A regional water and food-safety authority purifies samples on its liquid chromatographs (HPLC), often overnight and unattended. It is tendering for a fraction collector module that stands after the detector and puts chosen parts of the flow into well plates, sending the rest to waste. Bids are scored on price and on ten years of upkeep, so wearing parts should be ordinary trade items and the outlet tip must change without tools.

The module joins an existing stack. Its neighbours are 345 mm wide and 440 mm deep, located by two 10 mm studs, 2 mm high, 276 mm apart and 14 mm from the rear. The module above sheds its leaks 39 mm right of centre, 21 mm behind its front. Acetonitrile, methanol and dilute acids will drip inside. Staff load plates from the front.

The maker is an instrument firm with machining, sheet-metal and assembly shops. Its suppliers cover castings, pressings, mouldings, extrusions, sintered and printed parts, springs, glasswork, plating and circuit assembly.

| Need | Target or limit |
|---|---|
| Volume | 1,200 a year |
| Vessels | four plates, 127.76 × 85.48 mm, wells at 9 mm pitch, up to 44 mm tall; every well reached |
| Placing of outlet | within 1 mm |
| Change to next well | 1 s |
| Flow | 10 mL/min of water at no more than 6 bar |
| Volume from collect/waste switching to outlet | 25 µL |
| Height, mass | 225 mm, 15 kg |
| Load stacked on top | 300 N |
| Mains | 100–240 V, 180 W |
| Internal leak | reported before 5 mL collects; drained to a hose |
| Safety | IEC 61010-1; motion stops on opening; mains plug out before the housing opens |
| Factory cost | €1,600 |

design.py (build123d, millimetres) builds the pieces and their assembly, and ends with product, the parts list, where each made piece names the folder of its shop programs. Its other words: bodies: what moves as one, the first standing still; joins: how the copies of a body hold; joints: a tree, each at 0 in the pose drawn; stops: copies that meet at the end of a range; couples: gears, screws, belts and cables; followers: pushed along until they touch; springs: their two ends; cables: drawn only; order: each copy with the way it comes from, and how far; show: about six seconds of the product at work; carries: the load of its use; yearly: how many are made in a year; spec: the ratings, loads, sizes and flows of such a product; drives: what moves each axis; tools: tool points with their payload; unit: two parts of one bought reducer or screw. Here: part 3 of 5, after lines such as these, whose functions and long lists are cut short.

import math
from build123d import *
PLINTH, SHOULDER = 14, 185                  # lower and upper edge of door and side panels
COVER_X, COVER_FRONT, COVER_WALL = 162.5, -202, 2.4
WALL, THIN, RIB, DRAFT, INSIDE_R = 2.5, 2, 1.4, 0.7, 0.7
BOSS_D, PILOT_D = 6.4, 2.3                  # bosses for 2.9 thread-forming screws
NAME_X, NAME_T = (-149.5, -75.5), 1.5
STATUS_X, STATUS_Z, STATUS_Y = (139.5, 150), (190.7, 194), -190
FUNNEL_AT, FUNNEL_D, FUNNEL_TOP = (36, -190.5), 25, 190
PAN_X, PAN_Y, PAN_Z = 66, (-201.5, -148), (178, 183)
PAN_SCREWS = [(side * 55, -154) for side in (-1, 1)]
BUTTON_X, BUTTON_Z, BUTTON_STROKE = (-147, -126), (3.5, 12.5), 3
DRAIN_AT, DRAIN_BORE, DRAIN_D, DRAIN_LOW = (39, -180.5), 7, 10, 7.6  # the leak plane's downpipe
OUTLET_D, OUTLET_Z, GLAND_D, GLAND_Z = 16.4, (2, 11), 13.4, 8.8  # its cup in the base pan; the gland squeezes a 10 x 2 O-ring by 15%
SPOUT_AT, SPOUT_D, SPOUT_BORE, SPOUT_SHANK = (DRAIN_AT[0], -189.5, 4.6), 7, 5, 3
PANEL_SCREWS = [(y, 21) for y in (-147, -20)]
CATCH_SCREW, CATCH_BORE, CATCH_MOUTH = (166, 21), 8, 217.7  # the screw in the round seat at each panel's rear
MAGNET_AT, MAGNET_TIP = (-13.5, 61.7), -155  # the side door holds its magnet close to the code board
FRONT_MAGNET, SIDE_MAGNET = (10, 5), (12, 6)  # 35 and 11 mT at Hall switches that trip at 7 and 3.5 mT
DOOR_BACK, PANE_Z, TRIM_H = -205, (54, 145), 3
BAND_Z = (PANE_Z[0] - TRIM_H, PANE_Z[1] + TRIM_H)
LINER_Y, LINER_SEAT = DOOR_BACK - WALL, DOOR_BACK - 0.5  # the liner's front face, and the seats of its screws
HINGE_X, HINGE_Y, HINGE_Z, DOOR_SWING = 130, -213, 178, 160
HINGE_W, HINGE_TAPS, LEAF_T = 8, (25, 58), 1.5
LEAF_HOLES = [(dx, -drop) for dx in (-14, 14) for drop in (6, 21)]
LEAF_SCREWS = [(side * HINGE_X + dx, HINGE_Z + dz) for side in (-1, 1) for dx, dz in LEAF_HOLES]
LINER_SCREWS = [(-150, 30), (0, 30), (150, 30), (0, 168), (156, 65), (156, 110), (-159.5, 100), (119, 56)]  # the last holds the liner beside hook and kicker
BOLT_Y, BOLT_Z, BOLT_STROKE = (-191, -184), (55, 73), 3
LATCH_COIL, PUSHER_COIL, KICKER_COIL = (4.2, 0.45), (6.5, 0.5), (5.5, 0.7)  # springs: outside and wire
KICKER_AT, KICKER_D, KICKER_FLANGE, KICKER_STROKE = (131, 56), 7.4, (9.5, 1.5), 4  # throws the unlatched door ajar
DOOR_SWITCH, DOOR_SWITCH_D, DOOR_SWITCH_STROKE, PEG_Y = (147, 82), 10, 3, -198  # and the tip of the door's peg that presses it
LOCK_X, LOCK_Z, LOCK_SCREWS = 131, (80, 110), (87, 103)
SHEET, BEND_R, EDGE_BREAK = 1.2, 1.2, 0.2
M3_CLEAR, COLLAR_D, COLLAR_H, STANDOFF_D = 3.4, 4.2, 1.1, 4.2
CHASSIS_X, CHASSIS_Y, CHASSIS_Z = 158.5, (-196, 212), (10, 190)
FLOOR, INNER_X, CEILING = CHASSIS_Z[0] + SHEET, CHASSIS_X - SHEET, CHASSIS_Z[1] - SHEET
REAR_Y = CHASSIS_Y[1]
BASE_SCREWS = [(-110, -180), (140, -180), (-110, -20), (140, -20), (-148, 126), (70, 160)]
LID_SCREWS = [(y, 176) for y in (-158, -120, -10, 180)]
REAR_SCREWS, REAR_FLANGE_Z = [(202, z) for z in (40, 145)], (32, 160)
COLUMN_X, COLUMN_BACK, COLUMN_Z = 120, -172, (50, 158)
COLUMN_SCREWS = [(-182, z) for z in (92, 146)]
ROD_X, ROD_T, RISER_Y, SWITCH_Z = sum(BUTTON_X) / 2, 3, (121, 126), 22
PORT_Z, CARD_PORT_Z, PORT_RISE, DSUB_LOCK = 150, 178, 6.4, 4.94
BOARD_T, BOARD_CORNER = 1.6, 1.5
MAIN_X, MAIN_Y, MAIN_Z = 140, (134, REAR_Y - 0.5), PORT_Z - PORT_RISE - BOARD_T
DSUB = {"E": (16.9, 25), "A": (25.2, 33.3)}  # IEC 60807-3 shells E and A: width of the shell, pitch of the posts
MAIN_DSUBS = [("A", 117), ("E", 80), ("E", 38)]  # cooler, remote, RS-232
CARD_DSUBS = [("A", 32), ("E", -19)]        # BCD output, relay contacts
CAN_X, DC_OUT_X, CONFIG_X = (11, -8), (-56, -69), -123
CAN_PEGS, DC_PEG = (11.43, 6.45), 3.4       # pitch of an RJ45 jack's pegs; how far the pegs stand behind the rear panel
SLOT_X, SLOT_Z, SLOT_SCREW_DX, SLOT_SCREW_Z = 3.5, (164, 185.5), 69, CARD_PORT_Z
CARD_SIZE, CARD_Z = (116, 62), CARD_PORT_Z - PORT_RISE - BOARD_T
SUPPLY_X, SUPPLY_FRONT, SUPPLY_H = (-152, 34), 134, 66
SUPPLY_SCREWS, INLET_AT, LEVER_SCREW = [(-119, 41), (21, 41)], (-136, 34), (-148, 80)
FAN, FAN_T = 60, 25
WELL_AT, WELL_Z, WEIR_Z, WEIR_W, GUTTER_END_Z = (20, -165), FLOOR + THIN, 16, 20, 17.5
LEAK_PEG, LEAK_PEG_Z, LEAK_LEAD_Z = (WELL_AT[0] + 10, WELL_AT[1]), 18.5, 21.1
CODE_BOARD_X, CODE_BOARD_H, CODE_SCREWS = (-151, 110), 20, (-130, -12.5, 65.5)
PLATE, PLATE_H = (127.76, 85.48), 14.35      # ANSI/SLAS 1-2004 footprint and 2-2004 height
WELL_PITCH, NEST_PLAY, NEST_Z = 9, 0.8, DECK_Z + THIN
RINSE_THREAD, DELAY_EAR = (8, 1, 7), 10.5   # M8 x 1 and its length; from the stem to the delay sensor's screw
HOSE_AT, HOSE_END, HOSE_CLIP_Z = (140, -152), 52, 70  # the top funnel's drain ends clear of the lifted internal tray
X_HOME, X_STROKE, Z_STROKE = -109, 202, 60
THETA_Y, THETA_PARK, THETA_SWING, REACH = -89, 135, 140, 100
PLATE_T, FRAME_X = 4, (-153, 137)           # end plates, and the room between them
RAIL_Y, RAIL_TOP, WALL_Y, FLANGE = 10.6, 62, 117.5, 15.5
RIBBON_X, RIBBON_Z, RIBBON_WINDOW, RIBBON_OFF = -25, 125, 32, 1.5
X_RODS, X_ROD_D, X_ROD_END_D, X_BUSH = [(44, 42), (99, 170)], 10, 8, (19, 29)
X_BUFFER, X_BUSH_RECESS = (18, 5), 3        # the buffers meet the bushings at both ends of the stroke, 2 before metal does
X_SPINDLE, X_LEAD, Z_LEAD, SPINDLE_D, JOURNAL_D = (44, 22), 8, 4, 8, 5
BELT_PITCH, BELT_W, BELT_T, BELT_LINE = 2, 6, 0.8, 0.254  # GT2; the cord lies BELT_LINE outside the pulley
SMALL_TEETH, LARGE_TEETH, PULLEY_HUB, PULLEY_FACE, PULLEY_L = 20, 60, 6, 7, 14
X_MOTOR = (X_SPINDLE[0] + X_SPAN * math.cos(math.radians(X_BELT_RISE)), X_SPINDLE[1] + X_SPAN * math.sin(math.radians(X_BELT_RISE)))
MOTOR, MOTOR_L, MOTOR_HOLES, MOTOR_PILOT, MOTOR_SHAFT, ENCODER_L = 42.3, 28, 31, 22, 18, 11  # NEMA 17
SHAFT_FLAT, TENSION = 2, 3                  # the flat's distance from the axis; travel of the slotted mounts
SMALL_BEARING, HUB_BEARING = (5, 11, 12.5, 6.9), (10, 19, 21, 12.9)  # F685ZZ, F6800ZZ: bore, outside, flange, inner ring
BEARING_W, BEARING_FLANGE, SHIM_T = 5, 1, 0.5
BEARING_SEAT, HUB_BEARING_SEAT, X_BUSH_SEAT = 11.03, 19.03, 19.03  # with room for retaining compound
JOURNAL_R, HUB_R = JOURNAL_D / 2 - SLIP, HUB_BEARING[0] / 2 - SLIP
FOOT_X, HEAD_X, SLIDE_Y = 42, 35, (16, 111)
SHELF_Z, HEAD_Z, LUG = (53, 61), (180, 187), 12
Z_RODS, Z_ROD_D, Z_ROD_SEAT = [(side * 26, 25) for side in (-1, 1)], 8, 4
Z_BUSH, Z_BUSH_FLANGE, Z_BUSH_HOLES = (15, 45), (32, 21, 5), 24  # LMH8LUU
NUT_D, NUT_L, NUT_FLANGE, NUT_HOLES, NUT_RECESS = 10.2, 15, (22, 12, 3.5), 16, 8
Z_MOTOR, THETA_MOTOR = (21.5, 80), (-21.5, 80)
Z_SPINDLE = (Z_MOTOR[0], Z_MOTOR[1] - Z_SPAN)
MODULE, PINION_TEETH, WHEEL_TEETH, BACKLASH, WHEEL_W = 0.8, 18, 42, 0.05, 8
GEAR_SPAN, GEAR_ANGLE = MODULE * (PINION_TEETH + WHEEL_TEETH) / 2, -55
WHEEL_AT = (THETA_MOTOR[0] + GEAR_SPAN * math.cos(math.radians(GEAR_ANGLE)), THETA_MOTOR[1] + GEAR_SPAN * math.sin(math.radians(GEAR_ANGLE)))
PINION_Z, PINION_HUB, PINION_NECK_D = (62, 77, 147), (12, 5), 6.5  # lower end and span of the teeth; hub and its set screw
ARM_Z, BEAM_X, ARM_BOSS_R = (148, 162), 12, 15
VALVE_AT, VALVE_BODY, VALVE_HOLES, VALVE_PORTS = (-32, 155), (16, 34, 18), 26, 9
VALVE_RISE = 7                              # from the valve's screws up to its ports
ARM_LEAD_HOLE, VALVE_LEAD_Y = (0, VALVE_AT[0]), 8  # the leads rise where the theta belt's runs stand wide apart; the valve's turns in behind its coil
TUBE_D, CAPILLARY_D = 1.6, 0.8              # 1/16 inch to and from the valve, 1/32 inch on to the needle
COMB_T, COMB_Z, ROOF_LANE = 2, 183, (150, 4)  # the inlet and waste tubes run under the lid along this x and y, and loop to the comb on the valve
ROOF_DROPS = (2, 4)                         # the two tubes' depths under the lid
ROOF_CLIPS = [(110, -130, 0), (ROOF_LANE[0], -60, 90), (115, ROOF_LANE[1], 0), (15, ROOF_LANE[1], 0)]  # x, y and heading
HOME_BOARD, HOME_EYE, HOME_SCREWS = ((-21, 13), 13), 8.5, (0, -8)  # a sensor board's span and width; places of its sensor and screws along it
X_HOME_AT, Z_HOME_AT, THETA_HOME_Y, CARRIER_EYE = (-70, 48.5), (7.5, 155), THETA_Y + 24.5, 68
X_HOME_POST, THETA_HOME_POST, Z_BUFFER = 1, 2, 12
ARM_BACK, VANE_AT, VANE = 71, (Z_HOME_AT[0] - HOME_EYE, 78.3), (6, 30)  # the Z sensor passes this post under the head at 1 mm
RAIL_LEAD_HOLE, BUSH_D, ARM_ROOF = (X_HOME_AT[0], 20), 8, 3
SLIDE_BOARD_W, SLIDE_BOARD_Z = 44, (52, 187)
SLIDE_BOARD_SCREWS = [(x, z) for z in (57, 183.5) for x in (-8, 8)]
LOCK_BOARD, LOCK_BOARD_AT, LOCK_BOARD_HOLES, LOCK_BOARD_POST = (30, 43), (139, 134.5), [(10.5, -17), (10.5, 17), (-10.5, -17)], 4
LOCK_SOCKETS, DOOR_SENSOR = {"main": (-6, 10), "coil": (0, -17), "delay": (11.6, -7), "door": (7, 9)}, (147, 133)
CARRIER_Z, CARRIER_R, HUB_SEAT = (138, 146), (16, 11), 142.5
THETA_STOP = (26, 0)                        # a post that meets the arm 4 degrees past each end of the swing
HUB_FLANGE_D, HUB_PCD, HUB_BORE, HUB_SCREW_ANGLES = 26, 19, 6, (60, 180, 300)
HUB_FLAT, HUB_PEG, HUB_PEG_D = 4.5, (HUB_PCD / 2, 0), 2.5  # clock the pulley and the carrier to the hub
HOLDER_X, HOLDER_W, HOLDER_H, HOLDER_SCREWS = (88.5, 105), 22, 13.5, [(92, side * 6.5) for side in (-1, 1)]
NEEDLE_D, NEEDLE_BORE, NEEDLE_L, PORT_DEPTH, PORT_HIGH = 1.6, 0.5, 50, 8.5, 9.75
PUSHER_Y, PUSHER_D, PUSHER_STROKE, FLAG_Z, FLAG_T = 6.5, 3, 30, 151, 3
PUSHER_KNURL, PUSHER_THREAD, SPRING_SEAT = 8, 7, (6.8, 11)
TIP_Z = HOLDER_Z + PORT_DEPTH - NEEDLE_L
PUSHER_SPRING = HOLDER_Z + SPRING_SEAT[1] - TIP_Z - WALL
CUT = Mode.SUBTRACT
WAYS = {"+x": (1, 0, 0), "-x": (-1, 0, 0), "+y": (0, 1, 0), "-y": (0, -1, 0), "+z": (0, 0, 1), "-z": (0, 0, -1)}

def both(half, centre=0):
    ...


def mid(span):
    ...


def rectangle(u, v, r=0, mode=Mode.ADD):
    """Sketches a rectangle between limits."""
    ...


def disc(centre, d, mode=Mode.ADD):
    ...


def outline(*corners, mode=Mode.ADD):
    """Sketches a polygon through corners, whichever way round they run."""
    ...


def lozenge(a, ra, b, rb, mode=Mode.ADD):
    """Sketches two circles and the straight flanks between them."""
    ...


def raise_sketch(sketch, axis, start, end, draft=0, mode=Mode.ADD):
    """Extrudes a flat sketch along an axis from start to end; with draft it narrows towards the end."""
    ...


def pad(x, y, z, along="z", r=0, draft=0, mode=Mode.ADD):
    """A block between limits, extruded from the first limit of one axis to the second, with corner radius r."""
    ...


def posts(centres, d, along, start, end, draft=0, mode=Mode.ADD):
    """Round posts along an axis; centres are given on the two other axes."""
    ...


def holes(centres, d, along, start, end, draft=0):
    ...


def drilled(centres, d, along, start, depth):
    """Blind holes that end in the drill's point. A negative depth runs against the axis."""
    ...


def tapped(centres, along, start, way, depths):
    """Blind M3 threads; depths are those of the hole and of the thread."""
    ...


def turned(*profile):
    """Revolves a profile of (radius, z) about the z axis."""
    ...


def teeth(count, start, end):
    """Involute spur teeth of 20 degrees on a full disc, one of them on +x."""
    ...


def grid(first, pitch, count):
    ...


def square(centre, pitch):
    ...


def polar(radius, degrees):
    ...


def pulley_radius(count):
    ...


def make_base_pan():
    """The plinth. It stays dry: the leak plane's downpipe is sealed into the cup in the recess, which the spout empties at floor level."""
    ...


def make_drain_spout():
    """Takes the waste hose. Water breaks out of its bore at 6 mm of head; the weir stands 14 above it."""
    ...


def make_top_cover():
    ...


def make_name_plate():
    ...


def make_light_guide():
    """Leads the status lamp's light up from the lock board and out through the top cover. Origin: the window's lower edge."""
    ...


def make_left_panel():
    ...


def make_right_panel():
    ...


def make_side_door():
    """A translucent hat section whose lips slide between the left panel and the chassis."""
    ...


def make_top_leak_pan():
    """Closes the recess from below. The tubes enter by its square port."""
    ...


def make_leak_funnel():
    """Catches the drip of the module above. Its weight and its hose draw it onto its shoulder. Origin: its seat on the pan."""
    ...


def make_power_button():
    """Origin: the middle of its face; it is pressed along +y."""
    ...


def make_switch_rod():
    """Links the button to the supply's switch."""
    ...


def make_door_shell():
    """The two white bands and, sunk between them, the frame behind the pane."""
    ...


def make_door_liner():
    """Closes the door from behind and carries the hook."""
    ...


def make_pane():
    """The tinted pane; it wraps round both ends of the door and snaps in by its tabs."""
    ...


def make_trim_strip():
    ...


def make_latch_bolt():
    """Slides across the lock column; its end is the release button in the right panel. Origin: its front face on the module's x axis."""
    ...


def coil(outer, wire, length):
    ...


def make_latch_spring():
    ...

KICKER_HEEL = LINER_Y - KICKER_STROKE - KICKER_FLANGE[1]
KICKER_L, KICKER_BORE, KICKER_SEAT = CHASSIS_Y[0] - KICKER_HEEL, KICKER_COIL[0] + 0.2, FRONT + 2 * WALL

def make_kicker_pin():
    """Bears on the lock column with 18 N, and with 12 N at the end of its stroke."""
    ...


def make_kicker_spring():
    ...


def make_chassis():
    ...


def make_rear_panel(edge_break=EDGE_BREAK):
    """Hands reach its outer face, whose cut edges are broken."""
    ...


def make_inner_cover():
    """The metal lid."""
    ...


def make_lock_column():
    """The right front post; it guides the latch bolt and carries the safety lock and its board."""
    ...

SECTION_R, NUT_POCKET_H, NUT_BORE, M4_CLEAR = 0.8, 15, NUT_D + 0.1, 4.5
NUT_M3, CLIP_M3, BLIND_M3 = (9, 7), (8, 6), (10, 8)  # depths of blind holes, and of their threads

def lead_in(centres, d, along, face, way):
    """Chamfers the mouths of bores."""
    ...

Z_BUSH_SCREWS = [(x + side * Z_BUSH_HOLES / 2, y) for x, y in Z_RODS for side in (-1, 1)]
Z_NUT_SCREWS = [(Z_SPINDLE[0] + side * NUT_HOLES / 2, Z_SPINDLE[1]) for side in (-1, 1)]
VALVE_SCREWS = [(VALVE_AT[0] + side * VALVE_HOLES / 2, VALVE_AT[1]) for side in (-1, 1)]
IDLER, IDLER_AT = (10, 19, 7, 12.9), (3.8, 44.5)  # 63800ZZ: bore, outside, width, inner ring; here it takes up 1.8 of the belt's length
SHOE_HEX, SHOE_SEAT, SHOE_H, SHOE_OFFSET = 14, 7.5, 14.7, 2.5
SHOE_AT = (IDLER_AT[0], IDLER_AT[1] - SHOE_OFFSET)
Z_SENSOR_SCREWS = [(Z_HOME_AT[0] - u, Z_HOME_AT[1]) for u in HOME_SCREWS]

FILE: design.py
TUBE_CLIP_AT, ARM_TOP_SCREWS = (-68, VALVE_AT[1]), Z_BUSH_SCREWS + [(0, THETA_HOME_Y - u) for u in HOME_SCREWS] + [SHOE_AT]
ARM_SEATS = [(Z_RODS, Z_BUSH[0]), ([(0, THETA_Y)], HUB_BEARING_SEAT), ([WHEEL_AT], BEARING_SEAT), ([Z_SPINDLE], NUT_BORE)]


def arm_outline():
    with BuildSketch(mode=Mode.PRIVATE) as plan:
        right = [(BEAM_X, THETA_Y), (BEAM_X, 0), (26, 14), (FOOT_X, 14), (FOOT_X, 37), (35, 44), (35, ARM_BACK)]
        outline(*right, (-12, ARM_BACK), (-19, 62), (-19, 46), (-29, 36), (-FOOT_X, 36), *[(-x, y) for x, y in right[3::-1]])
        disc((0, THETA_Y), 2 * ARM_BOSS_R)
        fillet(plan.vertices().filter_by(lambda v: v.Y > THETA_Y), 7)
    return plan.sketch


def arm_pocket():
    with BuildSketch(mode=Mode.PRIVATE) as plan:
        rectangle(both(BEAM_X - 5.5), (THETA_HOME_Y + 13.5, 38), 4.5)
    return plan.sketch


def make_z_arm():
    """Climbs the Z rods on two long bushings; carries the theta wheel behind and the theta hub in front."""
    low, top = ARM_Z
    with BuildPart() as arm:
        raise_sketch(arm_outline(), "z", low, top)
        raise_sketch(arm_pocket(), "z", low, top - ARM_ROOF, mode=CUT)
        for centres, d in ARM_SEATS:
            holes(centres, d, "z", low, top)
            lead_in(centres, d, "z", top, -1)
            lead_in(centres, d, "z", low, 1)
        tapped(ARM_TOP_SCREWS, "z", top, -1, BLIND_M3)
        tapped(Z_NUT_SCREWS, "z", low, 1, BLIND_M3)
        holes([ARM_LEAD_HOLE], BUSH_D, "z", low, top)
        holes(VALVE_SCREWS, 3, "x", BEAM_X, 0)
        tapped([TUBE_CLIP_AT], "x", BEAM_X, -1, CLIP_M3)
        tapped(Z_SENSOR_SCREWS, "y", ARM_BACK, -1, CLIP_M3)
    return arm.part


SHOE_PROFILE = [(0, SHOE_SEAT - 1), (6.3, SHOE_SEAT - 1), (6.3, SHOE_SEAT), (HUB_R, SHOE_SEAT), (HUB_R, SHOE_H - 0.3), (HUB_R - 0.3, SHOE_H), (0, SHOE_H)]


def make_belt_shoe():
    """An eccentric post for the theta belt's idler, turned by a spanner and locked by its screw. Half a turn takes up 2.5 of the belt's length."""
    with BuildPart() as shoe:
        with BuildSketch():
            RegularPolygon(SHOE_HEX / 2, 6, major_radius=False)
        extrude(amount=SHOE_SEAT - 1)
        turned(*SHOE_PROFILE)
        holes([(0, -SHOE_OFFSET)], 3.2, "z", 0, SHOE_H)
    return shoe.part


def make_tube_comb():
    """Stands under the valve's screws and takes the pull of the tube loop off the fittings. Origin: between the screws."""
    ports, rise = both(VALVE_PORTS / 2), COMB_Z - VALVE_AT[1]
    with BuildPart() as comb:
        with BuildSketch() as plan:
            wide = VALVE_BODY[1] / 2
            outline((-wide, -3.5), (wide, -3.5), (wide, VALVE_RISE), (8, rise + 3), (-8, rise + 3), (-wide, VALVE_RISE))
            fillet(plan.vertices(), 2)
            with Locations((0, VALVE_RISE)):
                SlotCenterToCenter(VALVE_PORTS, 7, mode=CUT)
            for end, port in zip(both(VALVE_HOLES / 2), ports):
                disc((end, 0), M3_CLEAR, CUT)
                disc((port, rise), TUBE_D, CUT)
        extrude(amount=COMB_T)
    return comb.part


PINION_TOP = HEAD_Z[0] - BEARING_FLANGE
PINION_TIP_R = MODULE * (PINION_TEETH + 2) / 2
PINION_SOCKET, PINION_END = 12, PINION_TOP + BEARING_W
PINION_PROFILE = [(0, PINION_Z[0]), (PINION_HUB[0] / 2 - 0.4, PINION_Z[0]), (PINION_HUB[0] / 2, PINION_Z[0] + 0.4), (PINION_HUB[0] / 2, PINION_Z[1]),
                  (PINION_NECK_D / 2, PINION_Z[1]), (PINION_NECK_D / 2, PINION_TOP - 0.4), (JOURNAL_R, PINION_TOP - 0.4),
                  (JOURNAL_R, PINION_END - 0.4), (JOURNAL_R - 0.4, PINION_END), (0, PINION_END)]


def make_long_pinion():
    """Stands on the theta motor's shaft. The wheel slides along its teeth as the arm rises and falls."""
    low, first, last = PINION_Z
    with BuildPart() as pinion:
        turned(*PINION_PROFILE)
        teeth(PINION_TEETH, first, last)
        drilled([(0, 0)], JOURNAL_D, "z", low, PINION_SOCKET)
        holes([(0, low + PINION_HUB[1])], 3, "x", 0, PINION_HUB[0] / 2)
    return pinion.part


WHEEL_TOP = ARM_Z[0] - BEARING_FLANGE - 1
WHEEL_SEAT_D = 6
PULLEY_Z, FLAT_L = ARM_Z[1] + BEARING_FLANGE + SHIM_T, PULLEY_L - 1  # each pulley's screw bears on a flat


def make_theta_wheel():
    with BuildPart() as wheel:
        teeth(WHEEL_TEETH, 0, WHEEL_W)
        holes([(0, 0)], WHEEL_SEAT_D, "z", 0, WHEEL_W)
        lead_in([(0, 0)], WHEEL_SEAT_D, "z", WHEEL_W, -1)
    return wheel.part


WHEEL_SHAFT_L = PULLEY_Z + PULLEY_L - WHEEL_TOP
WHEEL_SHAFT_PROFILE = [(0, -WHEEL_W), (2.6, -WHEEL_W), (WHEEL_SEAT_D / 2 + 0.04, 0.8 - WHEEL_W), (WHEEL_SEAT_D / 2 + 0.04, 0), (3.4, 0), (3.4, 1),
                       (JOURNAL_R, 1), (JOURNAL_R, WHEEL_SHAFT_L - 0.4), (JOURNAL_R - 0.4, WHEEL_SHAFT_L), (0, WHEEL_SHAFT_L)]


def make_wheel_shaft():
    """Its lower end is knurled into the wheel. Origin: the wheel's upper face."""
    with BuildPart() as shaft:
        turned(*WHEEL_SHAFT_PROFILE)
        pad((SHAFT_FLAT, 3), both(3), (WHEEL_SHAFT_L - FLAT_L, WHEEL_SHAFT_L), mode=CUT)
    return shaft.part


HUB_L, HUB_SHOULDER = PULLEY_Z + PULLEY_L - HUB_SEAT, ARM_Z[0] - BEARING_FLANGE - HUB_SEAT
HUB_SCREWS = [polar(HUB_PCD / 2, angle) for angle in HUB_SCREW_ANGLES]
HUB_PROFILE = [(HUB_BORE / 2, 0), (HUB_FLANGE_D / 2 - 0.4, 0), (HUB_FLANGE_D / 2, 0.4), (HUB_FLANGE_D / 2, HUB_SHOULDER - 0.5), (6.2, HUB_SHOULDER - 0.5), (6.2, HUB_SHOULDER),
               (HUB_R, HUB_SHOULDER), (HUB_R, HUB_L - 0.4), (HUB_R - 0.4, HUB_L), (HUB_BORE / 2, HUB_L)]


def make_theta_hub():
    """Hollow, for the needle tube and the carrier's lead."""
    with BuildPart() as hub:
        turned(*HUB_PROFILE)
        pad((-HUB_FLAT, -HUB_R - 1), both(HUB_R), (HUB_L - FLAT_L, HUB_L), mode=CUT)
        holes(HUB_SCREWS, 3, "z", 0, HUB_SHOULDER)
        holes([HUB_PEG], HUB_PEG_D, "z", 0, HUB_SHOULDER)
    return hub.part


# ================================================================ needle carrier; x runs from the theta axis to the needle
CARRIER_LEAD = CARRIER_EYE + HOME_BOARD[0][0] - 11  # where the sensor's lead comes up


def carrier_plan(wall):
    with BuildSketch(mode=Mode.PRIVATE) as plan:
        lozenge((0, 0), CARRIER_R[0] - wall, (REACH - 3, 0), CARRIER_R[1] - wall)
    return plan.sketch

def make_needle_carrier():
    (low, top), pusher = CARRIER_Z, [(REACH, PUSHER_Y)]
    with BuildPart() as carrier:
        raise_sketch(carrier_plan(0), "z", low, top, DRAFT)
        raise_sketch(carrier_plan(THIN), "z", low, top - WALL, DRAFT, CUT)
        posts([(0, 0)], 2 * CARRIER_R[0] - 2, "z", top - 1, HUB_SEAT - WALL)
        holes([(0, 0)], HUB_FLANGE_D + 0.1, "z", HUB_SEAT, top, -DRAFT)
        holes([(0, 0)], HUB_BORE + 2, "z", low, top)
        holes(HUB_SCREWS, M3_CLEAR, "z", low, top)
        posts([HUB_PEG], HUB_PEG_D - 0.04, "z", HUB_SEAT, HUB_SEAT + 2.5)
        for side in (-1, 1):
            pad((CARRIER_R[0] - 2, CARRIER_EYE - 14), both(0.75, side * 3), (top - 1, low), draft=DRAFT)
        posts(HOLDER_SCREWS + pusher, BOSS_D + 0.4, "z", top - 1, low, DRAFT)
        posts(pusher, BOSS_D + 0.4, "z", top, FLAG_Z, DRAFT)
        posts([THETA_STOP], BOSS_D, "z", top, FLAG_Z - 0.5, DRAFT)
        holes(HOLDER_SCREWS + [THETA_STOP], M3_CLEAR, "z", FLAG_Z, low)
        holes(pusher, PUSHER_D + 0.25, "z", FLAG_Z, low)
        posts([(CARRIER_EYE + u, 0) for u in HOME_SCREWS], BOSS_D, "z", top - 1, low + 1, DRAFT)
        holes([(CARRIER_EYE + u, 0) for u in HOME_SCREWS], PILOT_D + 0.1, "z", top, low)
        holes([(CARRIER_LEAD, 0)], 4, "z", top, top - WALL)
    return carrier.part


FITTING_D, FITTING_DEPTH, PORT_CORE, THROAT_D = 4, 6, 3.3, 0.5


def holder_outline():
    with BuildSketch(mode=Mode.PRIVATE) as plan:
        rectangle([x - REACH for x in HOLDER_X], both(HOLDER_W / 2), 2)
    return plan.sketch


def make_needle_holder():
    """Turns the flow from the fitting behind down into the needle through 1 microlitre, and guides the pusher. Origin: on the needle's axis, at the underside."""
    back, port = HOLDER_X[0] - REACH, [(0, PORT_HIGH)]
    with BuildPart() as holder:
        raise_sketch(holder_outline(), "z", 0, HOLDER_H)
        tapped([(u - REACH, v) for u, v in HOLDER_SCREWS], "z", HOLDER_H, -1, CLIP_M3)
        holes([(0, PUSHER_Y)], PUSHER_D + 0.1, "z", 0, HOLDER_H)
        holes([(0, PUSHER_Y)], SPRING_SEAT[0], "z", 0, SPRING_SEAT[1])
        for centre, along, mouth, turn in (([(0, 0)], "z", 0, PORT_HIGH), (port, "x", back, 0.3)):
            drilled(centre, THROAT_D, along, mouth, turn - mouth)
            holes(centre, PORT_CORE, along, mouth, mouth + PORT_DEPTH)
            holes(centre, FITTING_D, along, mouth, mouth + FITTING_DEPTH)
    return holder.part


def make_needle():
    """A bought length of capillary with square ends."""
    return ring(NEEDLE_BORE, NEEDLE_D, NEEDLE_L)


PUSHER_L = FLAG_Z + FLAG_T + 3 - TIP_Z


def make_pusher_rod():
    """Knurled below for the adapter, threaded M3 above for the flag and its lock nut."""
    with BuildPart() as rod:
        Cylinder(PUSHER_D / 2, PUSHER_L, align=(Align.CENTER, Align.CENTER, Align.MIN))
    return rod.part


def make_pusher_spring():
    return coil(*PUSHER_COIL, PUSHER_SPRING)


def make_plate_adapter():
    """The pusher's foot round the needle. Its spigot centres the spring and ends the stroke.
    Its slot curves round the rod, so that the foot snaps off the needle and turns aside. Origin: under the needle."""
    rod, top = (0, PUSHER_Y), WALL + PUSHER_SPRING - PUSHER_STROKE
    with BuildPart() as foot:
        with BuildSketch():
            lozenge((0, 0), 6, rod, 3.8)
        extrude(amount=WALL)
        posts([rod], 5.2, "z", WALL, top, 0.5)
        holes([rod], PUSHER_D + 0.25, "z", top, PUSHER_KNURL, 0.5)
        holes([rod], PUSHER_D - 0.1, "z", 0, PUSHER_KNURL)
        holes([(0, 0)], NEEDLE_D + 0.4, "z", 0, WALL)
        # the slot's root, neck and mouth, and a second slot that leaves a springy finger beside them
        for r, wide, begin in ((PUSHER_Y, 0.6, -3), (PUSHER_Y, NEEDLE_D - 0.1, 0), (PUSHER_Y, NEEDLE_D + 0.4, 1.8), (PUSHER_Y + 2.4, 0.8, -3)):
            with BuildSketch(mode=Mode.PRIVATE) as slot:
                disc(rod, 2 * r + wide)
                disc(rod, 2 * r - wide, CUT)
                rectangle((begin, 10), (-5, PUSHER_Y), mode=Mode.INTERSECT)
            raise_sketch(slot.sketch, "z", 0, WALL, mode=CUT)
    return foot.part


def make_pusher_flag():
    """Rests on the carrier and covers its sensor until a vessel lifts the pusher. Origin: on the pusher."""
    with BuildPart() as flag:
        with BuildSketch():
            lozenge((0, 0), 3.5, (CARRIER_EYE + HOME_EYE - REACH + 1, -PUSHER_Y), 3.5)
        extrude(amount=FLAG_T)
        holes([(0, 0)], PUSHER_D, "z", 0, FLAG_T)
    return flag.part


# ================================================================ circuit boards, bare
def bare_board(u, v, screws=()):
    with BuildPart() as board:
        with BuildSketch():
            rectangle(u, v, BOARD_CORNER)
            for centre in screws:
                disc(centre, 3.2, CUT)
        extrude(amount=BOARD_T)
    return board.part


def dsub_locks(dsubs, flange):
    """Holes for the board locks of right-angle D-subs."""
    return [(x + side * DSUB[shell][1] / 2, flange - DSUB_LOCK) for shell, x in dsubs for side in (-1, 1)]


def make_main_board():
    with BuildPart() as board:
        add(bare_board(both(MAIN_X), MAIN_Y, dsub_locks(MAIN_DSUBS, REAR_Y) + [(x + side * CAN_PEGS[0] / 2, REAR_Y - CAN_PEGS[1]) for x in CAN_X for side in (-1, 1)]))
        holes([(x, REAR_Y - DC_PEG) for x in DC_OUT_X], 3, "z", 0, BOARD_T)
    return board.part


CARD_X, CARD_Y = both(CARD_SIZE[0] / 2, SLOT_X), (REAR_Y + SHEET - 0.5 - CARD_SIZE[1], REAR_Y + SHEET - 0.5)

CARD_SOCKET = (SLOT_X, CARD_Y[0] + 7)


def make_contact_card():
    return bare_board(CARD_X, CARD_Y, dsub_locks(CARD_DSUBS, REAR_Y + SHEET))


def make_code_board():
    return bare_board(CODE_BOARD_X, both(CODE_BOARD_H / 2), [(x, 0) for x in CODE_SCREWS])


def make_slide_board():
    return bare_board(both(SLIDE_BOARD_W / 2), SLIDE_BOARD_Z, SLIDE_BOARD_SCREWS)


def make_lock_board():
    return bare_board(both(LOCK_BOARD[0] / 2), both(LOCK_BOARD[1] / 2), LOCK_BOARD_HOLES)


def make_home_sensor():
    return bare_board(HOME_BOARD[0], both(HOME_BOARD[1] / 2), [(u, 0) for u in HOME_SCREWS])


# ================================================================ bought parts, to their catalogue sizes
def ring(bore, outside, length):
    with BuildPart() as part:
        turned((bore / 2, 0), (outside / 2, 0), (outside / 2, length), (bore / 2, length))
    return part.part


def screw(d, length, head, high, crown, socket=0, point=0.4):
    """A screw whose head bears on z = 0: hexagon socket, or cross recess if socket is 0."""
    with BuildPart() as part:
        turned((0, -length), (d / 2 - min(point, 0.4 * d), -length), (d / 2, point - length), (d / 2, 0), (head / 2, 0), (head / 2, high - crown), (head / 2 - 0.9 * crown, high), (0, high))
        with BuildSketch(Plane.XY.offset(high)):
            if socket:
                RegularPolygon(socket / 2, 6, major_radius=False)
            else:
                Rectangle(0.9 * d, 0.2 * d)
                Rectangle(0.2 * d, 0.9 * d)
        extrude(amount=-0.55 * high, mode=CUT)
    return part.part


def pan_screw(length):
    return screw(3, length, 5.6, 2.4, 1.3)


def cap_screw(length):
    return screw(3, length, 5.5, 3, 0.3, 2.5)


def tapping_screw(length):
    return screw(2.9, length, 5.5, 2.4, 1, point=2.3)


def socket_end(profile, key):
    """A screw with no head above z = 0."""
    with BuildPart() as part:
        turned(*profile)
        with BuildSketch():
            RegularPolygon(key / 2, 6, major_radius=False)
        extrude(amount=-1.5, mode=CUT)
    return part.part


def set_screw(length):
    return socket_end([(0, -length), (1.15, -length), (1.5, 0.35 - length), (1.5, 0), (0, 0)], 1.5)


def make_lock_nut():
    with BuildPart() as nut:
        with BuildSketch():
            RegularPolygon(5.5 / 2, 6, major_radius=False)
            Circle(PUSHER_D / 2, mode=CUT)
        extrude(amount=2.4)
    return nut.part


def make_jack_post():
    with BuildPart() as post:
        with BuildSketch():
            RegularPolygon(2.4, 6, major_radius=False)
        extrude(amount=4.8)
        posts([(0, 0)], 3, "z", 0, -5)
        holes([(0, 0)], 2.8, "z", 4.8, 1)
    return post.part


def make_thumb_screw():
    with BuildPart() as part:
        turned((0, -6), (1.5, -6), (1.5, 0), (5, 0), (5, 4.8), (4.5, 5.4), (0, 5.4))
        pad(both(5), both(0.5), (4, 5.4), mode=CUT)
    return part.part


def bearing_rings(bore, outside, flange, land):
    """Inner and outer ring of a flanged ball bearing; the flange bears on z = 0."""
    low, top = BEARING_FLANGE - BEARING_W, BEARING_FLANGE
    with BuildPart() as inner:
        turned((bore / 2, low + 0.2), (bore / 2 + 0.2, low), (land / 2, low), (land / 2, top), (bore / 2 + 0.2, top), (bore / 2, top - 0.2))
    with BuildPart() as outer:
        turned((land / 2 + 0.1, low), (outside / 2 - 0.2, low), (outside / 2, low + 0.2), (outside / 2, 0), (flange / 2, 0), (flange / 2, top), (land / 2 + 0.1, top))
    return inner.part, outer.part


def make_motor_stator():
    with BuildPart() as stator:
        for z, corner in (((0, -7), 3), ((-7, -20), 5.5), ((-20, -MOTOR_L), 3)):
            with BuildSketch(mode=Mode.PRIVATE) as plan:
                Rectangle(MOTOR, MOTOR)
                chamfer(plan.vertices(), corner)
            raise_sketch(plan.sketch, "z", *z)
        posts([(0, 0)], MOTOR_PILOT, "z", 0, 2)
        pad(both(8), (MOTOR / 2, MOTOR / 2 + 6), (-27, -20))  # keyed socket
        pad(both(7), (MOTOR / 2 + 2, MOTOR / 2 + 6), (-26, -21), mode=CUT)
        holes([(0, 0)], JOURNAL_D + 0.1, "z", 2, -MOTOR_L)
        holes(square((0, 0), MOTOR_HOLES), 3, "z", 0, -5.5)
    return stator.part


def make_motor_rotor():
    with BuildPart() as rotor:
        posts([(0, 0)], JOURNAL_D, "z", -MOTOR_L - 8, MOTOR_SHAFT)
        pad((SHAFT_FLAT, 3), both(3), (4, MOTOR_SHAFT), mode=CUT)
    return rotor.part


def make_encoder():
    with BuildPart() as encoder:
        with BuildSketch(mode=Mode.PRIVATE) as plan:
            Circle(15)
            rectangle(both(15), (0, 24))
        raise_sketch(plan.sketch, "z", -MOTOR_L, -MOTOR_L - ENCODER_L)
        holes([(0, 0)], JOURNAL_D + 1, "z", -MOTOR_L, -MOTOR_L - 9)
        pad(both(7), (20, 24), (-MOTOR_L - 8, -MOTOR_L - 4), mode=CUT)  # keyed socket
    return encoder.part


def pulley(count, bore, hub_d):
    """GT2 pulley, its hub on z = 0 and its set screw along +x."""
    r, top = pulley_radius(count), PULLEY_HUB + PULLEY_FACE
    with BuildPart() as part:
        with BuildSketch(Plane.XY.offset(PULLEY_HUB)):
            Circle(r)
            with PolarLocations(r - 0.2, count):
                Circle(0.55, mode=CUT)
        extrude(amount=PULLEY_FACE)
        posts([(0, 0)], hub_d, "z", 0, PULLEY_HUB - 1)
        for z in (PULLEY_HUB - 1, top):
            posts([(0, 0)], round(2 * r + 4), "z", z, z + 1)
        holes([(0, 0)], bore, "z", 0, PULLEY_L)
        holes([(0, PULLEY_HUB / 2)], 3, "x", 0, hub_d)
    return part.part


def make_hub_pulley():
    """The theta home sensor looks through the hole in its web at the park angle."""
    with BuildPart() as part:
        add(pulley(LARGE_TEETH, HUB_BEARING[0], 20))
        holes([polar(THETA_HOME_Y - THETA_Y - HOME_EYE - 0.5, -THETA_PARK)], 4, "z", 0, PULLEY_L)
    return part.part


def make_hub_liner():
    inside, outside = HUB_BORE / 2 - 0.4, HUB_BORE / 2 - 0.02
    with BuildPart() as liner:
        turned((inside, 0), (outside, 0), (outside, HUB_L), (outside + 1.2, HUB_L), (outside + 1.2, HUB_L + 0.4), (inside, HUB_L + 0.4))
    return liner.part


def belt(*wheels):
    """A closed belt that runs to the left round wheels, each a centre and a radius; an idler on its back has a negative one. z counts from the pulleys' hubs."""
    with BuildPart() as part:
        with BuildSketch(Plane.XY.offset(PULLEY_HUB + (PULLEY_FACE - BELT_W) / 2)):
            for extra, mode in ((BELT_T, Mode.ADD), (0, CUT)):
                spans = []
                for (a, ra), (b, rb) in zip(wheels, wheels[1:] + wheels[:1]):
                    normal = math.degrees(math.atan2(b[1] - a[1], b[0] - a[0]) - math.acos((ra - rb) / math.dist(a, b)))
                    spans.append([Vector(centre) + Vector(polar(r + extra, normal)) for centre, r in ((a, ra), (b, rb))])
                with BuildLine(mode=Mode.PRIVATE) as loop:
                    for (leave, arrive), (leave_next, _) in zip(spans, spans[1:] + spans[:1]):
                        Line(leave, arrive)
                        TangentArc(arrive, leave_next, tangent=(arrive - leave).normalized())
                make_face(loop.edges(), mode=mode)
        extrude(amount=BELT_W)
    return part.part


def even_belt(span):
    return belt(*[((x, 0), pulley_radius(SMALL_TEETH)) for x in (0, span)])


def spindle(start, first, last, end, hub):
    """A lead screw threaded from first to last, with a journal at each end, and a flat for the pulley whose hub begins at hub."""
    r, land, journal = SPINDLE_D / 2, 3.4, JOURNAL_R
    with BuildPart() as part:
        turned((0, start), (journal - 0.3, start), (journal, start + 0.3), (journal, first), (land, first), (land, first + 0.5), (r, first + 1.1), (r, last - 1.1),
               (land, last - 0.5), (land, last), (journal, last), (journal, end - 0.3), (journal - 0.3, end), (0, end))
        pad((SHAFT_FLAT, 3), both(3), (hub + 1, hub + PULLEY_HUB), mode=CUT)
    return part.part


def make_spindle_nut():
    with BuildPart() as nut:
        with BuildSketch():
            Circle(NUT_FLANGE[0] / 2)
            Rectangle(*NUT_FLANGE[:2], mode=Mode.INTERSECT)
        extrude(amount=NUT_FLANGE[2])
        posts([(0, 0)], NUT_D, "z", 0, NUT_FLANGE[2] - NUT_L)
        holes([(0, 0)], SPINDLE_D + 0.06, "z", NUT_FLANGE[2], -NUT_L)
        holes([(side * NUT_HOLES / 2, 0) for side in (-1, 1)], M3_CLEAR, "z", 0, NUT_FLANGE[2])
    return nut.part


def make_x_rod():
    r, end, length = X_ROD_D / 2, X_ROD_END_D / 2 - 0.01, FRAME_X[1] - FRAME_X[0]
    with BuildPart() as rod:
        turned((0, -PLATE_T), (end - 0.4, -PLATE_T), (end, 0.4 - PLATE_T), (end, 0), (r, 0), (r, length), (end, length),
               (end, length + PLATE_T - 0.4), (end - 0.4, length + PLATE_T), (0, length + PLATE_T))
    return rod.part


Z_ROD_Z = SHELF_Z[1] - Z_ROD_SEAT, HEAD_Z[1]
Z_ROD_L = Z_ROD_Z[1] - Z_ROD_Z[0]


def make_z_rod():
    with BuildPart() as rod:
        posts([(0, 0)], Z_ROD_D - 0.01, "z", 0, Z_ROD_L)
        chamfer(rod.edges().filter_by(GeomType.CIRCLE), 0.4)
        holes([(0, 0)], 4, "z", 0, 11)
    return rod.part


def make_z_bushing():
    long, wide, thick = Z_BUSH_FLANGE
    with BuildPart() as bushing:
        with BuildSketch():
            Circle(long / 2)
            Rectangle(long, wide, mode=Mode.INTERSECT)
        extrude(amount=thick)
        posts([(0, 0)], Z_BUSH[0] - 0.02, "z", 0, thick - Z_BUSH[1])
        holes([(0, 0)], Z_ROD_D + 0.03, "z", thick, -Z_BUSH[1])
        ears = [(side * Z_BUSH_HOLES / 2, 0) for side in (-1, 1)]
        holes(ears, M3_CLEAR, "z", 0, thick)
        holes(ears, 6, "z", thick - 3, thick)
    return bushing.part


def make_valve():
    """Its back lies on x = 0 and its screws on z = 0. The inlet and the waste port face +x, the needle port -y, and the coil stands behind."""
    deep, long, high = VALVE_BODY
    with BuildPart() as valve:
        pad((0, deep), both(long / 2), (-5, high - 5), "x", r=2)
        posts([(deep / 2 + 0.5, high / 2 - 5)], deep - 1, "y", long / 2, long / 2 + 14)
        holes([(side * VALVE_HOLES / 2, 0) for side in (-1, 1)], M3_CLEAR, "x", 0, deep)
        holes([(side * VALVE_PORTS / 2, VALVE_RISE) for side in (-1, 1)], FITTING_D, "x", deep, deep - PORT_DEPTH)
        holes([(deep / 2, VALVE_RISE)], FITTING_D, "y", -long / 2, PORT_DEPTH - long / 2)
    return valve.part


def make_fitting(bore):
    """Finger-tight; its nose seals on the floor of the port, whose mouth is z = 0."""
    with BuildPart() as fitting:
        turned((bore / 2, -PORT_DEPTH), (1.6, -PORT_DEPTH), (1.6, -5), (FITTING_D / 2, -5), (FITTING_D / 2, 2), (3, 2), (3, 8), (bore / 2, 8))
    return fitting.part


def make_tube_clip():
    with BuildPart() as clip:
        with BuildSketch(Plane.XZ):
            rectangle((-3.5, VALVE_RISE), (0, 1))
            rectangle(both(1, VALVE_RISE), (0, VALVE_BODY[0] / 2))
            disc((VALVE_RISE, VALVE_BODY[0] / 2), 4.4)
            disc((VALVE_RISE, VALVE_BODY[0] / 2), CAPILLARY_D + 0.2, CUT)
        extrude(amount=3, both=True)
        holes([(0, 0)], 3.2, "z", 0, 1)
    return clip.part


def adhesive_clip(d, *levels):
    """Holds tubes or leads that run along x at these heights over its pad."""
    with BuildPart() as clip:
        pad(both(5), both(4), (0, 0.8))
        pad(both(3), both(d / 2 + 1), (0.8, max(levels) + d / 2 + 0.8))
        holes([(0, z) for z in levels], d + 0.1, "x", -3, 3)
    return clip.part


HINGE_FLANK = [(0.2, 0), (0.2, -13)]


def make_hinge_arm():
    """The fixed gooseneck of a concealed torque hinge. Origin: on the axis."""
    top = CEILING - HINGE_Z
    with BuildPart() as arm:
        with BuildSketch(mode=Mode.PRIVATE) as side:
            outline((-2.5, 0), *HINGE_FLANK, (15.2, -13), (15.2, top - 1), (20.2, top - 1), (20.2, -18), (-4, -18), (-4, -3))
            fillet(side.vertices().group_by(Axis.Y)[0], 4)
            Circle(3)
        raise_sketch(side.sketch, "x", *both(HINGE_W / 2))
        pad(both(HINGE_W), (15.2, HINGE_TAPS[1] + 6), (top - 5, top))
        holes([(0, 0)], 3.04, "x", *both(HINGE_W / 2))
        holes([(0, y) for y in HINGE_TAPS], 3, "z", top, top - 5)
    return arm.part


def make_hinge_leaf():
    """The bridge between its knuckles meets the arm at the end of the swing."""
    plate, cheek = (LINER_Y - LEAF_T - HINGE_Y, LINER_Y - HINGE_Y), HINGE_W / 2 + 0.1
    with BuildPart() as leaf:
        for side in (-1, 1):
            posts([(0, 0)], 8.4, "x", side * cheek, side * 10)
            pad((side * cheek, side * 10), (0, plate[1]), (-3, 2))
            pad((side * cheek, side * 19), plate, (-26, 2))
        with BuildSketch(mode=Mode.PRIVATE) as bridge:
            outline(*[polar(math.hypot(y, z), math.degrees(math.atan2(z, y)) + DOOR_SWING) for y, z in HINGE_FLANK], (-6, 10), (-6, 2))
            Circle(4.2, mode=Mode.INTERSECT)
            Circle(3.05, mode=CUT)
        raise_sketch(bridge.sketch, "x", *both(cheek))
        posts([(0, 0)], 3, "x", *both(cheek))
        holes(LEAF_HOLES, M3_CLEAR, "y", *plate)
    return leaf.part


LOCK_DEPTH = mid(BOLT_Y) - CHASSIS_Y[0] - SHEET


def make_lock_coil():
    """Its mounting face is y = 0; the plunger comes out at z = 0."""
    with BuildPart() as solenoid:
        pad(both(8), (0, 2 * LOCK_DEPTH), (0, LOCK_Z[1] - LOCK_Z[0]))
        holes([(0, LOCK_DEPTH)], 4.1, "z", 0, 20)
        holes([(0, z - LOCK_Z[0]) for z in LOCK_SCREWS], 3, "y", 0, 4.5)
    return solenoid.part


def make_lock_plunger():
    with BuildPart() as plunger:
        posts([(0, LOCK_DEPTH)], 4, "z", BOLT_Z[1] + 0.8 - LOCK_Z[0], 20)
    return plunger.part


SWITCH_BEZEL, SWITCH_L, PLUNGER_L = 1, 14, 8


def make_door_switch():
    """Snaps into the lock column; its bezel bears on z = 0."""
    r = DOOR_SWITCH_D / 2
    with BuildPart() as switch:
        turned((2.05, SWITCH_BEZEL), (r + 1, SWITCH_BEZEL), (r + 1, 0), (r - 0.05, 0), (r - 0.05, -SHEET), (r + 0.35, -SHEET), (r - 0.5, -SHEET - 2.5),
               (r - 0.5, -SWITCH_L), (0, -SWITCH_L), (0, -PLUNGER_L + 1), (2.05, -PLUNGER_L + 1))
    return switch.part


def make_supply():
    """A closed unit with its IEC 60320 C14 inlet behind and its mains switch in front."""
    with BuildPart() as supply:
        pad(SUPPLY_X, (SUPPLY_FRONT, REAR_Y), (FLOOR, FLOOR + SUPPLY_H), "y", r=2)
        pad(both(10.2, INLET_AT[0]), (REAR_Y, REAR_Y + 4), both(14.2, INLET_AT[1]), "y", r=1.5)
        with BuildSketch(mode=Mode.PRIVATE) as mouth:
            rectangle(both(8.3, INLET_AT[0]), both(12.2, INLET_AT[1]))
            chamfer(mouth.vertices().group_by(Axis.X)[-1], 4)
            for dx, dz in ((-2, -7), (-2, 7), (2, 0)):
                rectangle(both(2, INLET_AT[0] + dx), both(1, INLET_AT[1] + dz), mode=CUT)
        raise_sketch(mouth.sketch, "y", REAR_Y + 4, REAR_Y - 12, mode=CUT)
        holes(SUPPLY_SCREWS, 3, "y", REAR_Y, REAR_Y - 6)
        holes([(ROD_X, SWITCH_Z)], 7.1, "y", SUPPLY_FRONT, SUPPLY_FRONT + 6 + BUTTON_STROKE)
        pad(both(6, -100), (SUPPLY_FRONT, SUPPLY_FRONT + 6), both(4, 56), mode=CUT)  # keyed 24 V socket
    return supply.part


def make_switch_stem():
    with BuildPart() as stem:
        posts([(0, 0)], 7, "z", 0, SUPPLY_FRONT + 6 - RISER_Y[1])
        pad(both(ROD_T / 2 - 0.04), both(1.5), (0, 3.2), mode=CUT)
    return stem.part


def make_fan():
    with BuildPart() as fan:
        pad(both(FAN / 2), both(FAN / 2), (0, FAN_T), r=4)
        holes([(0, 0)], FAN - 3, "z", 0, FAN_T)
        holes(square((0, 0), 50), 4.3, "z", 0, FAN_T)
        posts([(0, 0)], 26, "z", 0, FAN_T - 2)
        with PolarLocations(20, 4, 45):
            Box(19, 2, 2, align=(Align.CENTER, Align.CENTER, Align.MIN))
        with Locations((0, 0, FAN_T / 2 + 1)):
            with PolarLocations(19, 7):
                Box(15, 1, 17, rotation=(40, 0, 0))
    return fan.part


def dsub(shell):
    """A right-angle D-sub; the face of its flange is y = 0 and the board's top z = 0."""
    width, pitch = DSUB[shell]
    with BuildPart() as part:
        pad(both(pitch / 2 + 2.9), (-12.5, 0), (0, 12.5))
        for wall, mode in ((0, Mode.ADD), (0.6, CUT)):
            with BuildSketch(mode=Mode.PRIVATE) as face:
                with Locations((0, PORT_RISE)):
                    Trapezoid(width + 0.6 - 2 * wall, 8.3 - 2 * wall, 80, rotation=180)
                fillet(face.vertices(), 2 - wall)
            raise_sketch(face.sketch, "y", 6, 5 * wall / 0.6, mode=mode)
        count = 5 if shell == "E" else 8
        holes([(2.77 * (k - (n - 1) / 2), PORT_RISE + dz) for n, dz in ((count, 1.4), (count - 1, -1.4)) for k in range(n)], 1.2, "y", 6, 1)
        holes([(side * pitch / 2, PORT_RISE) for side in (-1, 1)], 3, "y", 0, -6)
    return part.part


def jack(wide, high, deep, mouth):
    """A board socket whose face is y = 0."""
    with BuildPart() as part:
        pad(both(wide / 2), (-deep, 0), (0, high))
        pad(both(mouth[0] / 2), (0, 2 - deep), both(mouth[1] / 2, high / 2), "y", mode=CUT)
        pad(both(2), (0, -6), (high / 2, high - 0.6), "y", mode=CUT)
    return part.part


def make_config_switch():
    with BuildPart() as switch:
        pad(both(11.3), (-13, -2), (0, 8))
        for k in range(8):
            pad(both(0.8, 2.54 * (k - 3.5)), (-2, 0), (3, 6))
    return switch.part


def make_leak_sensor():
    """Two thermistors in a clip: the heated one hangs in the well, the other follows the room. Origin: on its peg."""
    probe = [(WELL_AT[0] - LEAK_PEG[0], 0)]
    with BuildPart() as sensor:
        pad((-14, 3.5), both(3.5), (0, 1.5), r=1.5)
        posts(probe, 3, "z", WELL_Z + 0.4 - LEAK_PEG_Z, 3)
        holes([(0, 0)], 3.2, "z", 0, 1.5)
    return sensor.part


def make_gutter_sensor():
    """The leak sensor's second heated thermistor, in a flat clip. Origin: on its peg."""
    with BuildPart() as sensor:
        pad((-3.5, 10), both(3), (0, 1.2), r=1.5)
        posts([(8, 0)], 2.5, "z", -1.9, 1.8)
        holes([(0, 0)], 3.2, "z", 0, 1.2)
    return sensor.part


def make_delay_sensor():
    """Its top is z = 0, with the funnel's stem on the axis."""
    with BuildPart() as sensor:
        pad(both(7), (-DELAY_EAR - 4, 5.5), (0, -8), r=1)
        holes([(0, 0)], 5.3, "z", 0, -8)
        holes([(0, -DELAY_EAR)], 3.2, "z", 0, -3)
        holes([(0, -DELAY_EAR)], 6, "z", -3, -8)
    return sensor.part


def cable_bush(grip):
    """A snap bush whose flange bears on z = 0."""
    r = BUSH_D / 2
    with BuildPart() as bush:
        turned((r - 0.7, 1), (r + 0.8, 1), (r + 0.8, 0), (r - 0.03, 0), (r - 0.03, -grip), (r + 0.35, -grip), (r - 0.2, -grip - 1.5), (r - 0.7, -grip - 1.5))
    return bush.part


def make_ribbon_grommet():
    """Lines the ribbon's window; its flange bears on z = 0."""
    half = RIBBON_WINDOW / 2
    with BuildPart() as grommet:
        for size, z in ((half + 1.5, (0, 0.8)), (half - 0.03, (0, -SHEET)), (half + 0.35, (-SHEET, -SHEET - 0.6))):
            pad(both(size), both(size), z)
        pad(both(half - 0.7), both(half - 0.7), (1, -2), mode=CUT)
    return grommet.part


def make_ribbon_clamp():
    with BuildPart() as clamp:
        pad(both(5), both(16), (0, RIBBON_OFF + 1.2))
        pad(both(5), both(13.2), both(0.55, RIBBON_OFF), mode=CUT)
    return clamp.part


def make_earth_lug():
    with BuildPart() as lug:
        with BuildSketch():
            lozenge((0, 0), 3.5, (-9, 0), 2)
            Circle(1.6, mode=CUT)
        extrude(amount=0.8)
    return lug.part


def make_o_ring():
    with BuildPart() as seal:
        Torus(DRAIN_D / 2 + 1, 1)
    return seal.part


def make_well_plate():
    """96 wells to ANSI/SLAS 4-2004."""
    with BuildPart() as plate:
        pad(both(PLATE[0] / 2), both(PLATE[1] / 2), (0, 2.5), r=3)
        pad(both(PLATE[0] / 2 - 2), both(PLATE[1] / 2 - 2), (2.5, PLATE_H), r=2)
        holes(grid((-5.5 * WELL_PITCH, -3.5 * WELL_PITCH), (WELL_PITCH, WELL_PITCH), (12, 8)), 7, "z", PLATE_H, 3)
    return plate.part


def at(x, y, z, up="+z", spin=0):
    """A place whose z axis points up that way. For +z, -z, +y and -y its x stays the module's x; for +x and -x it is the module's y."""
    return Location(Plane((x, y, z), x_dir=WAYS["+y" if up[1] == "x" else "+x"], z_dir=WAYS[up])) * Rot(0, 0, spin)


def grub(z, reach):
    """Place of a set screw's top face, on the +x side of a hub."""
    return at(reach, 0, z, "+x")


if __name__ == "__main__":
    here, SIDES = Location(), (-1, 1)
    slide = Pos(X_HOME, 0, 0)
    carrier = Pos(X_HOME, THETA_Y, 0) * Rot(0, 0, THETA_PARK - 90)
    hinges = [Pos(side * HINGE_X, HINGE_Y, HINGE_Z) for side in SIDES]
    plate_outside, card_face = FRAME_X[1] + PLATE_T, REAR_Y + SHEET
    motors = [at(FRAME_X[1], *X_MOTOR, "+x"), slide * at(*Z_MOTOR, SHELF_Z[0]), slide * at(*THETA_MOTOR, SHELF_Z[0])]
    low_pulley = SHELF_Z[1] + BEARING_FLANGE + SHIM_T
    pulleys = [at(plate_outside + SHIM_T, *X_MOTOR, "+x"), at(plate_outside + SHIM_T, *X_SPINDLE, "+x", 90), slide * at(*Z_MOTOR, low_pulley),
               slide * at(*Z_SPINDLE, low_pulley), slide * at(*WHEEL_AT, PULLEY_Z)]
    bearings = [at(FRAME_X[0], *X_SPINDLE, "+x"), at(FRAME_X[1], *X_SPINDLE, "-x"), slide * at(*Z_SPINDLE, SHELF_Z[1]), slide * at(*Z_SPINDLE, HEAD_Z[0], "-z"),
                slide * at(*THETA_MOTOR, HEAD_Z[0], "-z"), slide * at(*WHEEL_AT, ARM_Z[0], "-z"), slide * at(*WHEEL_AT, ARM_Z[1])]
    hub_bearings = [slide * at(0, THETA_Y, ARM_Z[0], "-z"), slide * at(0, THETA_Y, ARM_Z[1])]
    x_nut, z_nut = slide * at(NUT_RECESS - FOOT_X, *X_SPINDLE, "-x"), slide * at(*Z_SPINDLE, ARM_Z[0], "-z")
    pinion_phase = 360 / PINION_TEETH * round(GEAR_ANGLE * PINION_TEETH / 360) - GEAR_ANGLE
    wheel_phase = GEAR_ANGLE + 180 + 180 / WHEEL_TEETH - pinion_phase * PINION_TEETH / WHEEL_TEETH
    valve = slide * Pos(BEAM_X, *VALVE_AT)
    sensors = [at(X_HOME_AT[0], RAIL_Y + X_HOME_POST, X_HOME_AT[1], "+y", -90), slide * at(Z_HOME_AT[0], ARM_BACK, Z_HOME_AT[1], "+y", 180),
               slide * at(0, THETA_HOME_Y, ARM_Z[1] + THETA_HOME_POST, spin=-90), carrier * at(CARRIER_EYE, 0, CARRIER_Z[1])]
    door_switch = at(DOOR_SWITCH[0], CHASSIS_Y[0], DOOR_SWITCH[1], "-y")
    idler = slide * at(*IDLER_AT, ARM_Z[1] + SHOE_SEAT)
    lock_board = at(LOCK_BOARD_AT[0], CHASSIS_Y[0] + LOCK_BOARD_POST, LOCK_BOARD_AT[1], "+y", 180)
    main_top, card_top = MAIN_Z + BOARD_T, CARD_Z + BOARD_T
    dsubs = [(shell, Pos(x, REAR_Y, main_top)) for shell, x in MAIN_DSUBS] + [(shell, Pos(x, card_face, card_top)) for shell, x in CARD_DSUBS]

    m3x5, m3x6, tap9, cap8, cap12 = pan_screw(5), pan_screw(6), tapping_screw(9.5), cap_screw(8), cap_screw(12)
    stator, rotor, encoder = make_motor_stator(), make_motor_rotor(), make_encoder()
    (inner, outer), (hub_inner, hub_outer) = bearing_rings(*SMALL_BEARING), bearing_rings(*HUB_BEARING)
    small_pulley, nut, grub5, shim = pulley(SMALL_TEETH, JOURNAL_D, 16), make_spindle_nut(), set_screw(5), ring(JOURNAL_D, 6.9, SHIM_T)
    trim, hinge_arm, hinge_leaf, fan, jack_post, thumb = make_trim_strip(), make_hinge_arm(), make_hinge_leaf(), make_fan(), make_jack_post(), make_thumb_screw()
    x_rod, x_bushing, z_rod, z_bushing = make_x_rod(), ring(X_ROD_D + 0.03, *X_BUSH), make_z_rod(), make_z_bushing()

    rod_foot, fitting, fine_fitting, home_sensor = screw(4, 12, 7.6, 2.2, 1.9, 2.5), make_fitting(TUBE_D), make_fitting(CAPILLARY_D), make_home_sensor()
    thin_spacer, short_spacer, m3x8, roof_clip = ring(3.2, 6, X_HOME_POST), ring(3.2, 6, THETA_HOME_POST), pan_screw(8), adhesive_clip(TUBE_D, *ROOF_DROPS)
    plate = make_well_plate()
    shell_e, shell_a, can_jack, dc_jack = dsub("E"), dsub("A"), jack(16, 13.5, 15.5, (12, 7)), jack(10, 10, 13, (8, 7))
    post6, post4, cap25 = ring(3, STANDOFF_D, 6), ring(3, STANDOFF_D, LOCK_BOARD_POST), cap_screw(25)
    x_buffer, buffer = ring(X_ROD_D - 0.3, *X_BUFFER), ring(Z_ROD_D - 0.3, 12, Z_BUFFER)

    assembly = Compound(children=[
        # housing
        here * make_chassis(),  # Chassis-1
        here * make_base_pan(),  # Base pan-1
        *[at(x, y, FLOOR) * tap9 for x, y in BASE_SCREWS],  # Base screw
        at(*SPOUT_AT, "-y") * make_drain_spout(),  # Drain spout-1
        at(*DRAIN_AT, GLAND_Z + 1) * make_o_ring(),  # Drain seal-1
        at(ROD_X - ROD_T / 2, 0, 0, "+x") * make_switch_rod(),  # Switch rod-1
        at(ROD_X, COVER_FRONT, mid(BUTTON_Z)) * make_power_button(),  # Power button-1
        here * make_rear_panel(),  # Rear panel-1
        here * make_inner_cover(),  # Inner cover-1
        *[at(side * (CHASSIS_X + SHEET), y, z, "-+"[side > 0] + "x") * m3x5 for side in SIDES for y, z in REAR_SCREWS],  # Rear screw
        *[at(side * (CHASSIS_X + SHEET), y, z, "-+"[side > 0] + "x") * m3x5 for side in SIDES for y, z in LID_SCREWS],  # Lid screw
        here * make_left_panel(),  # Left panel-1
        here * make_right_panel(),  # Right panel-1
        *[at(side * (CHASSIS_X + THIN), y, z, "-+"[side > 0] + "x") * m3x5 for side in SIDES for y, z in PANEL_SCREWS],  # Panel screw
        *[at(side * CATCH_SCREW[0], card_face + THIN, CATCH_SCREW[1], "+y") * m3x5 for side in SIDES],  # Catch screw
        here * make_top_cover(),  # Top cover-1
        at(mid(NAME_X), COVER_FRONT + NAME_T + 0.1, SHOULDER + 0.2, "-y") * make_name_plate(),  # Name plate-1
        at(mid(STATUS_X), COVER_FRONT + 0.1, STATUS_Z[0]) * make_light_guide(),  # Light guide-1
        here * make_top_leak_pan(),  # Top leak pan-1
        *[at(x, y, CHASSIS_Z[1]) * tap9 for x, y in PAN_SCREWS],  # Pan screw
        at(*FUNNEL_AT, PAN_Z[0] + THIN) * make_leak_funnel(),  # Leak funnel-1
        *[at(x, y, CEILING, "-z", heading) * roof_clip for x, y, heading in ROOF_CLIPS],  # Roof clip
        at(INNER_X, HOSE_AT[1], HOSE_CLIP_Z, "-x", 90) * adhesive_clip(4, INNER_X - HOSE_AT[0]),  # Hose clip-1
        here * make_side_door(),  # Side door-1
        at(MAGNET_TIP, *MAGNET_AT, "-x") * ring(0, *SIDE_MAGNET),  # Side magnet-1
        # front door and its lock
        here * make_door_shell(),  # Door shell-1
        here * make_door_liner(),  # Door liner-1
        at(DOOR_SENSOR[0], DOOR_BACK, DOOR_SENSOR[1], "+y") * ring(0, *FRONT_MAGNET),  # Front magnet-1
        at(KICKER_AT[0], KICKER_HEEL, KICKER_AT[1], "+y") * make_kicker_pin(),  # Kicker pin-1
        at(KICKER_AT[0], KICKER_SEAT, KICKER_AT[1], "+y") * make_kicker_spring(),  # Kicker spring-1
        here * make_pane(),  # Pane-1
        *[at(0, 0, z) * trim for z in (BAND_Z[0], PANE_Z[1])],  # Trim strip
        *[at(x, LINER_SEAT, z, "+y") * tap9 for x, z in LEAF_SCREWS + LINER_SCREWS],  # Door screw
        *[place * hinge_arm for place in hinges],  # Hinge arm
        *[place * hinge_leaf for place in hinges],  # Hinge leaf
        *[at(side * HINGE_X, HINGE_Y + dy, CHASSIS_Z[1]) * m3x5 for side in SIDES for dy in HINGE_TAPS],  # Hinge screw
        here * make_lock_column(),  # Lock column-1
        *[at(CHASSIS_X, y, z, "+x") * m3x5 for y, z in COLUMN_SCREWS],  # Column screw
        at(0, BOLT_Y[0], 0) * make_latch_bolt(),  # Latch bolt-1
        at(COLUMN_X + SHEET, mid(BOLT_Y), mid(BOLT_Z), "+x") * make_latch_spring(),  # Latch spring-1
        at(LOCK_X, CHASSIS_Y[0] + SHEET, LOCK_Z[0]) * make_lock_coil(),  # Lock coil-1
        at(LOCK_X, CHASSIS_Y[0] + SHEET, LOCK_Z[0]) * make_lock_plunger(),  # Lock plunger-1
        *[at(LOCK_X, CHASSIS_Y[0], z, "-y") * m3x5 for z in LOCK_SCREWS],  # Lock screw
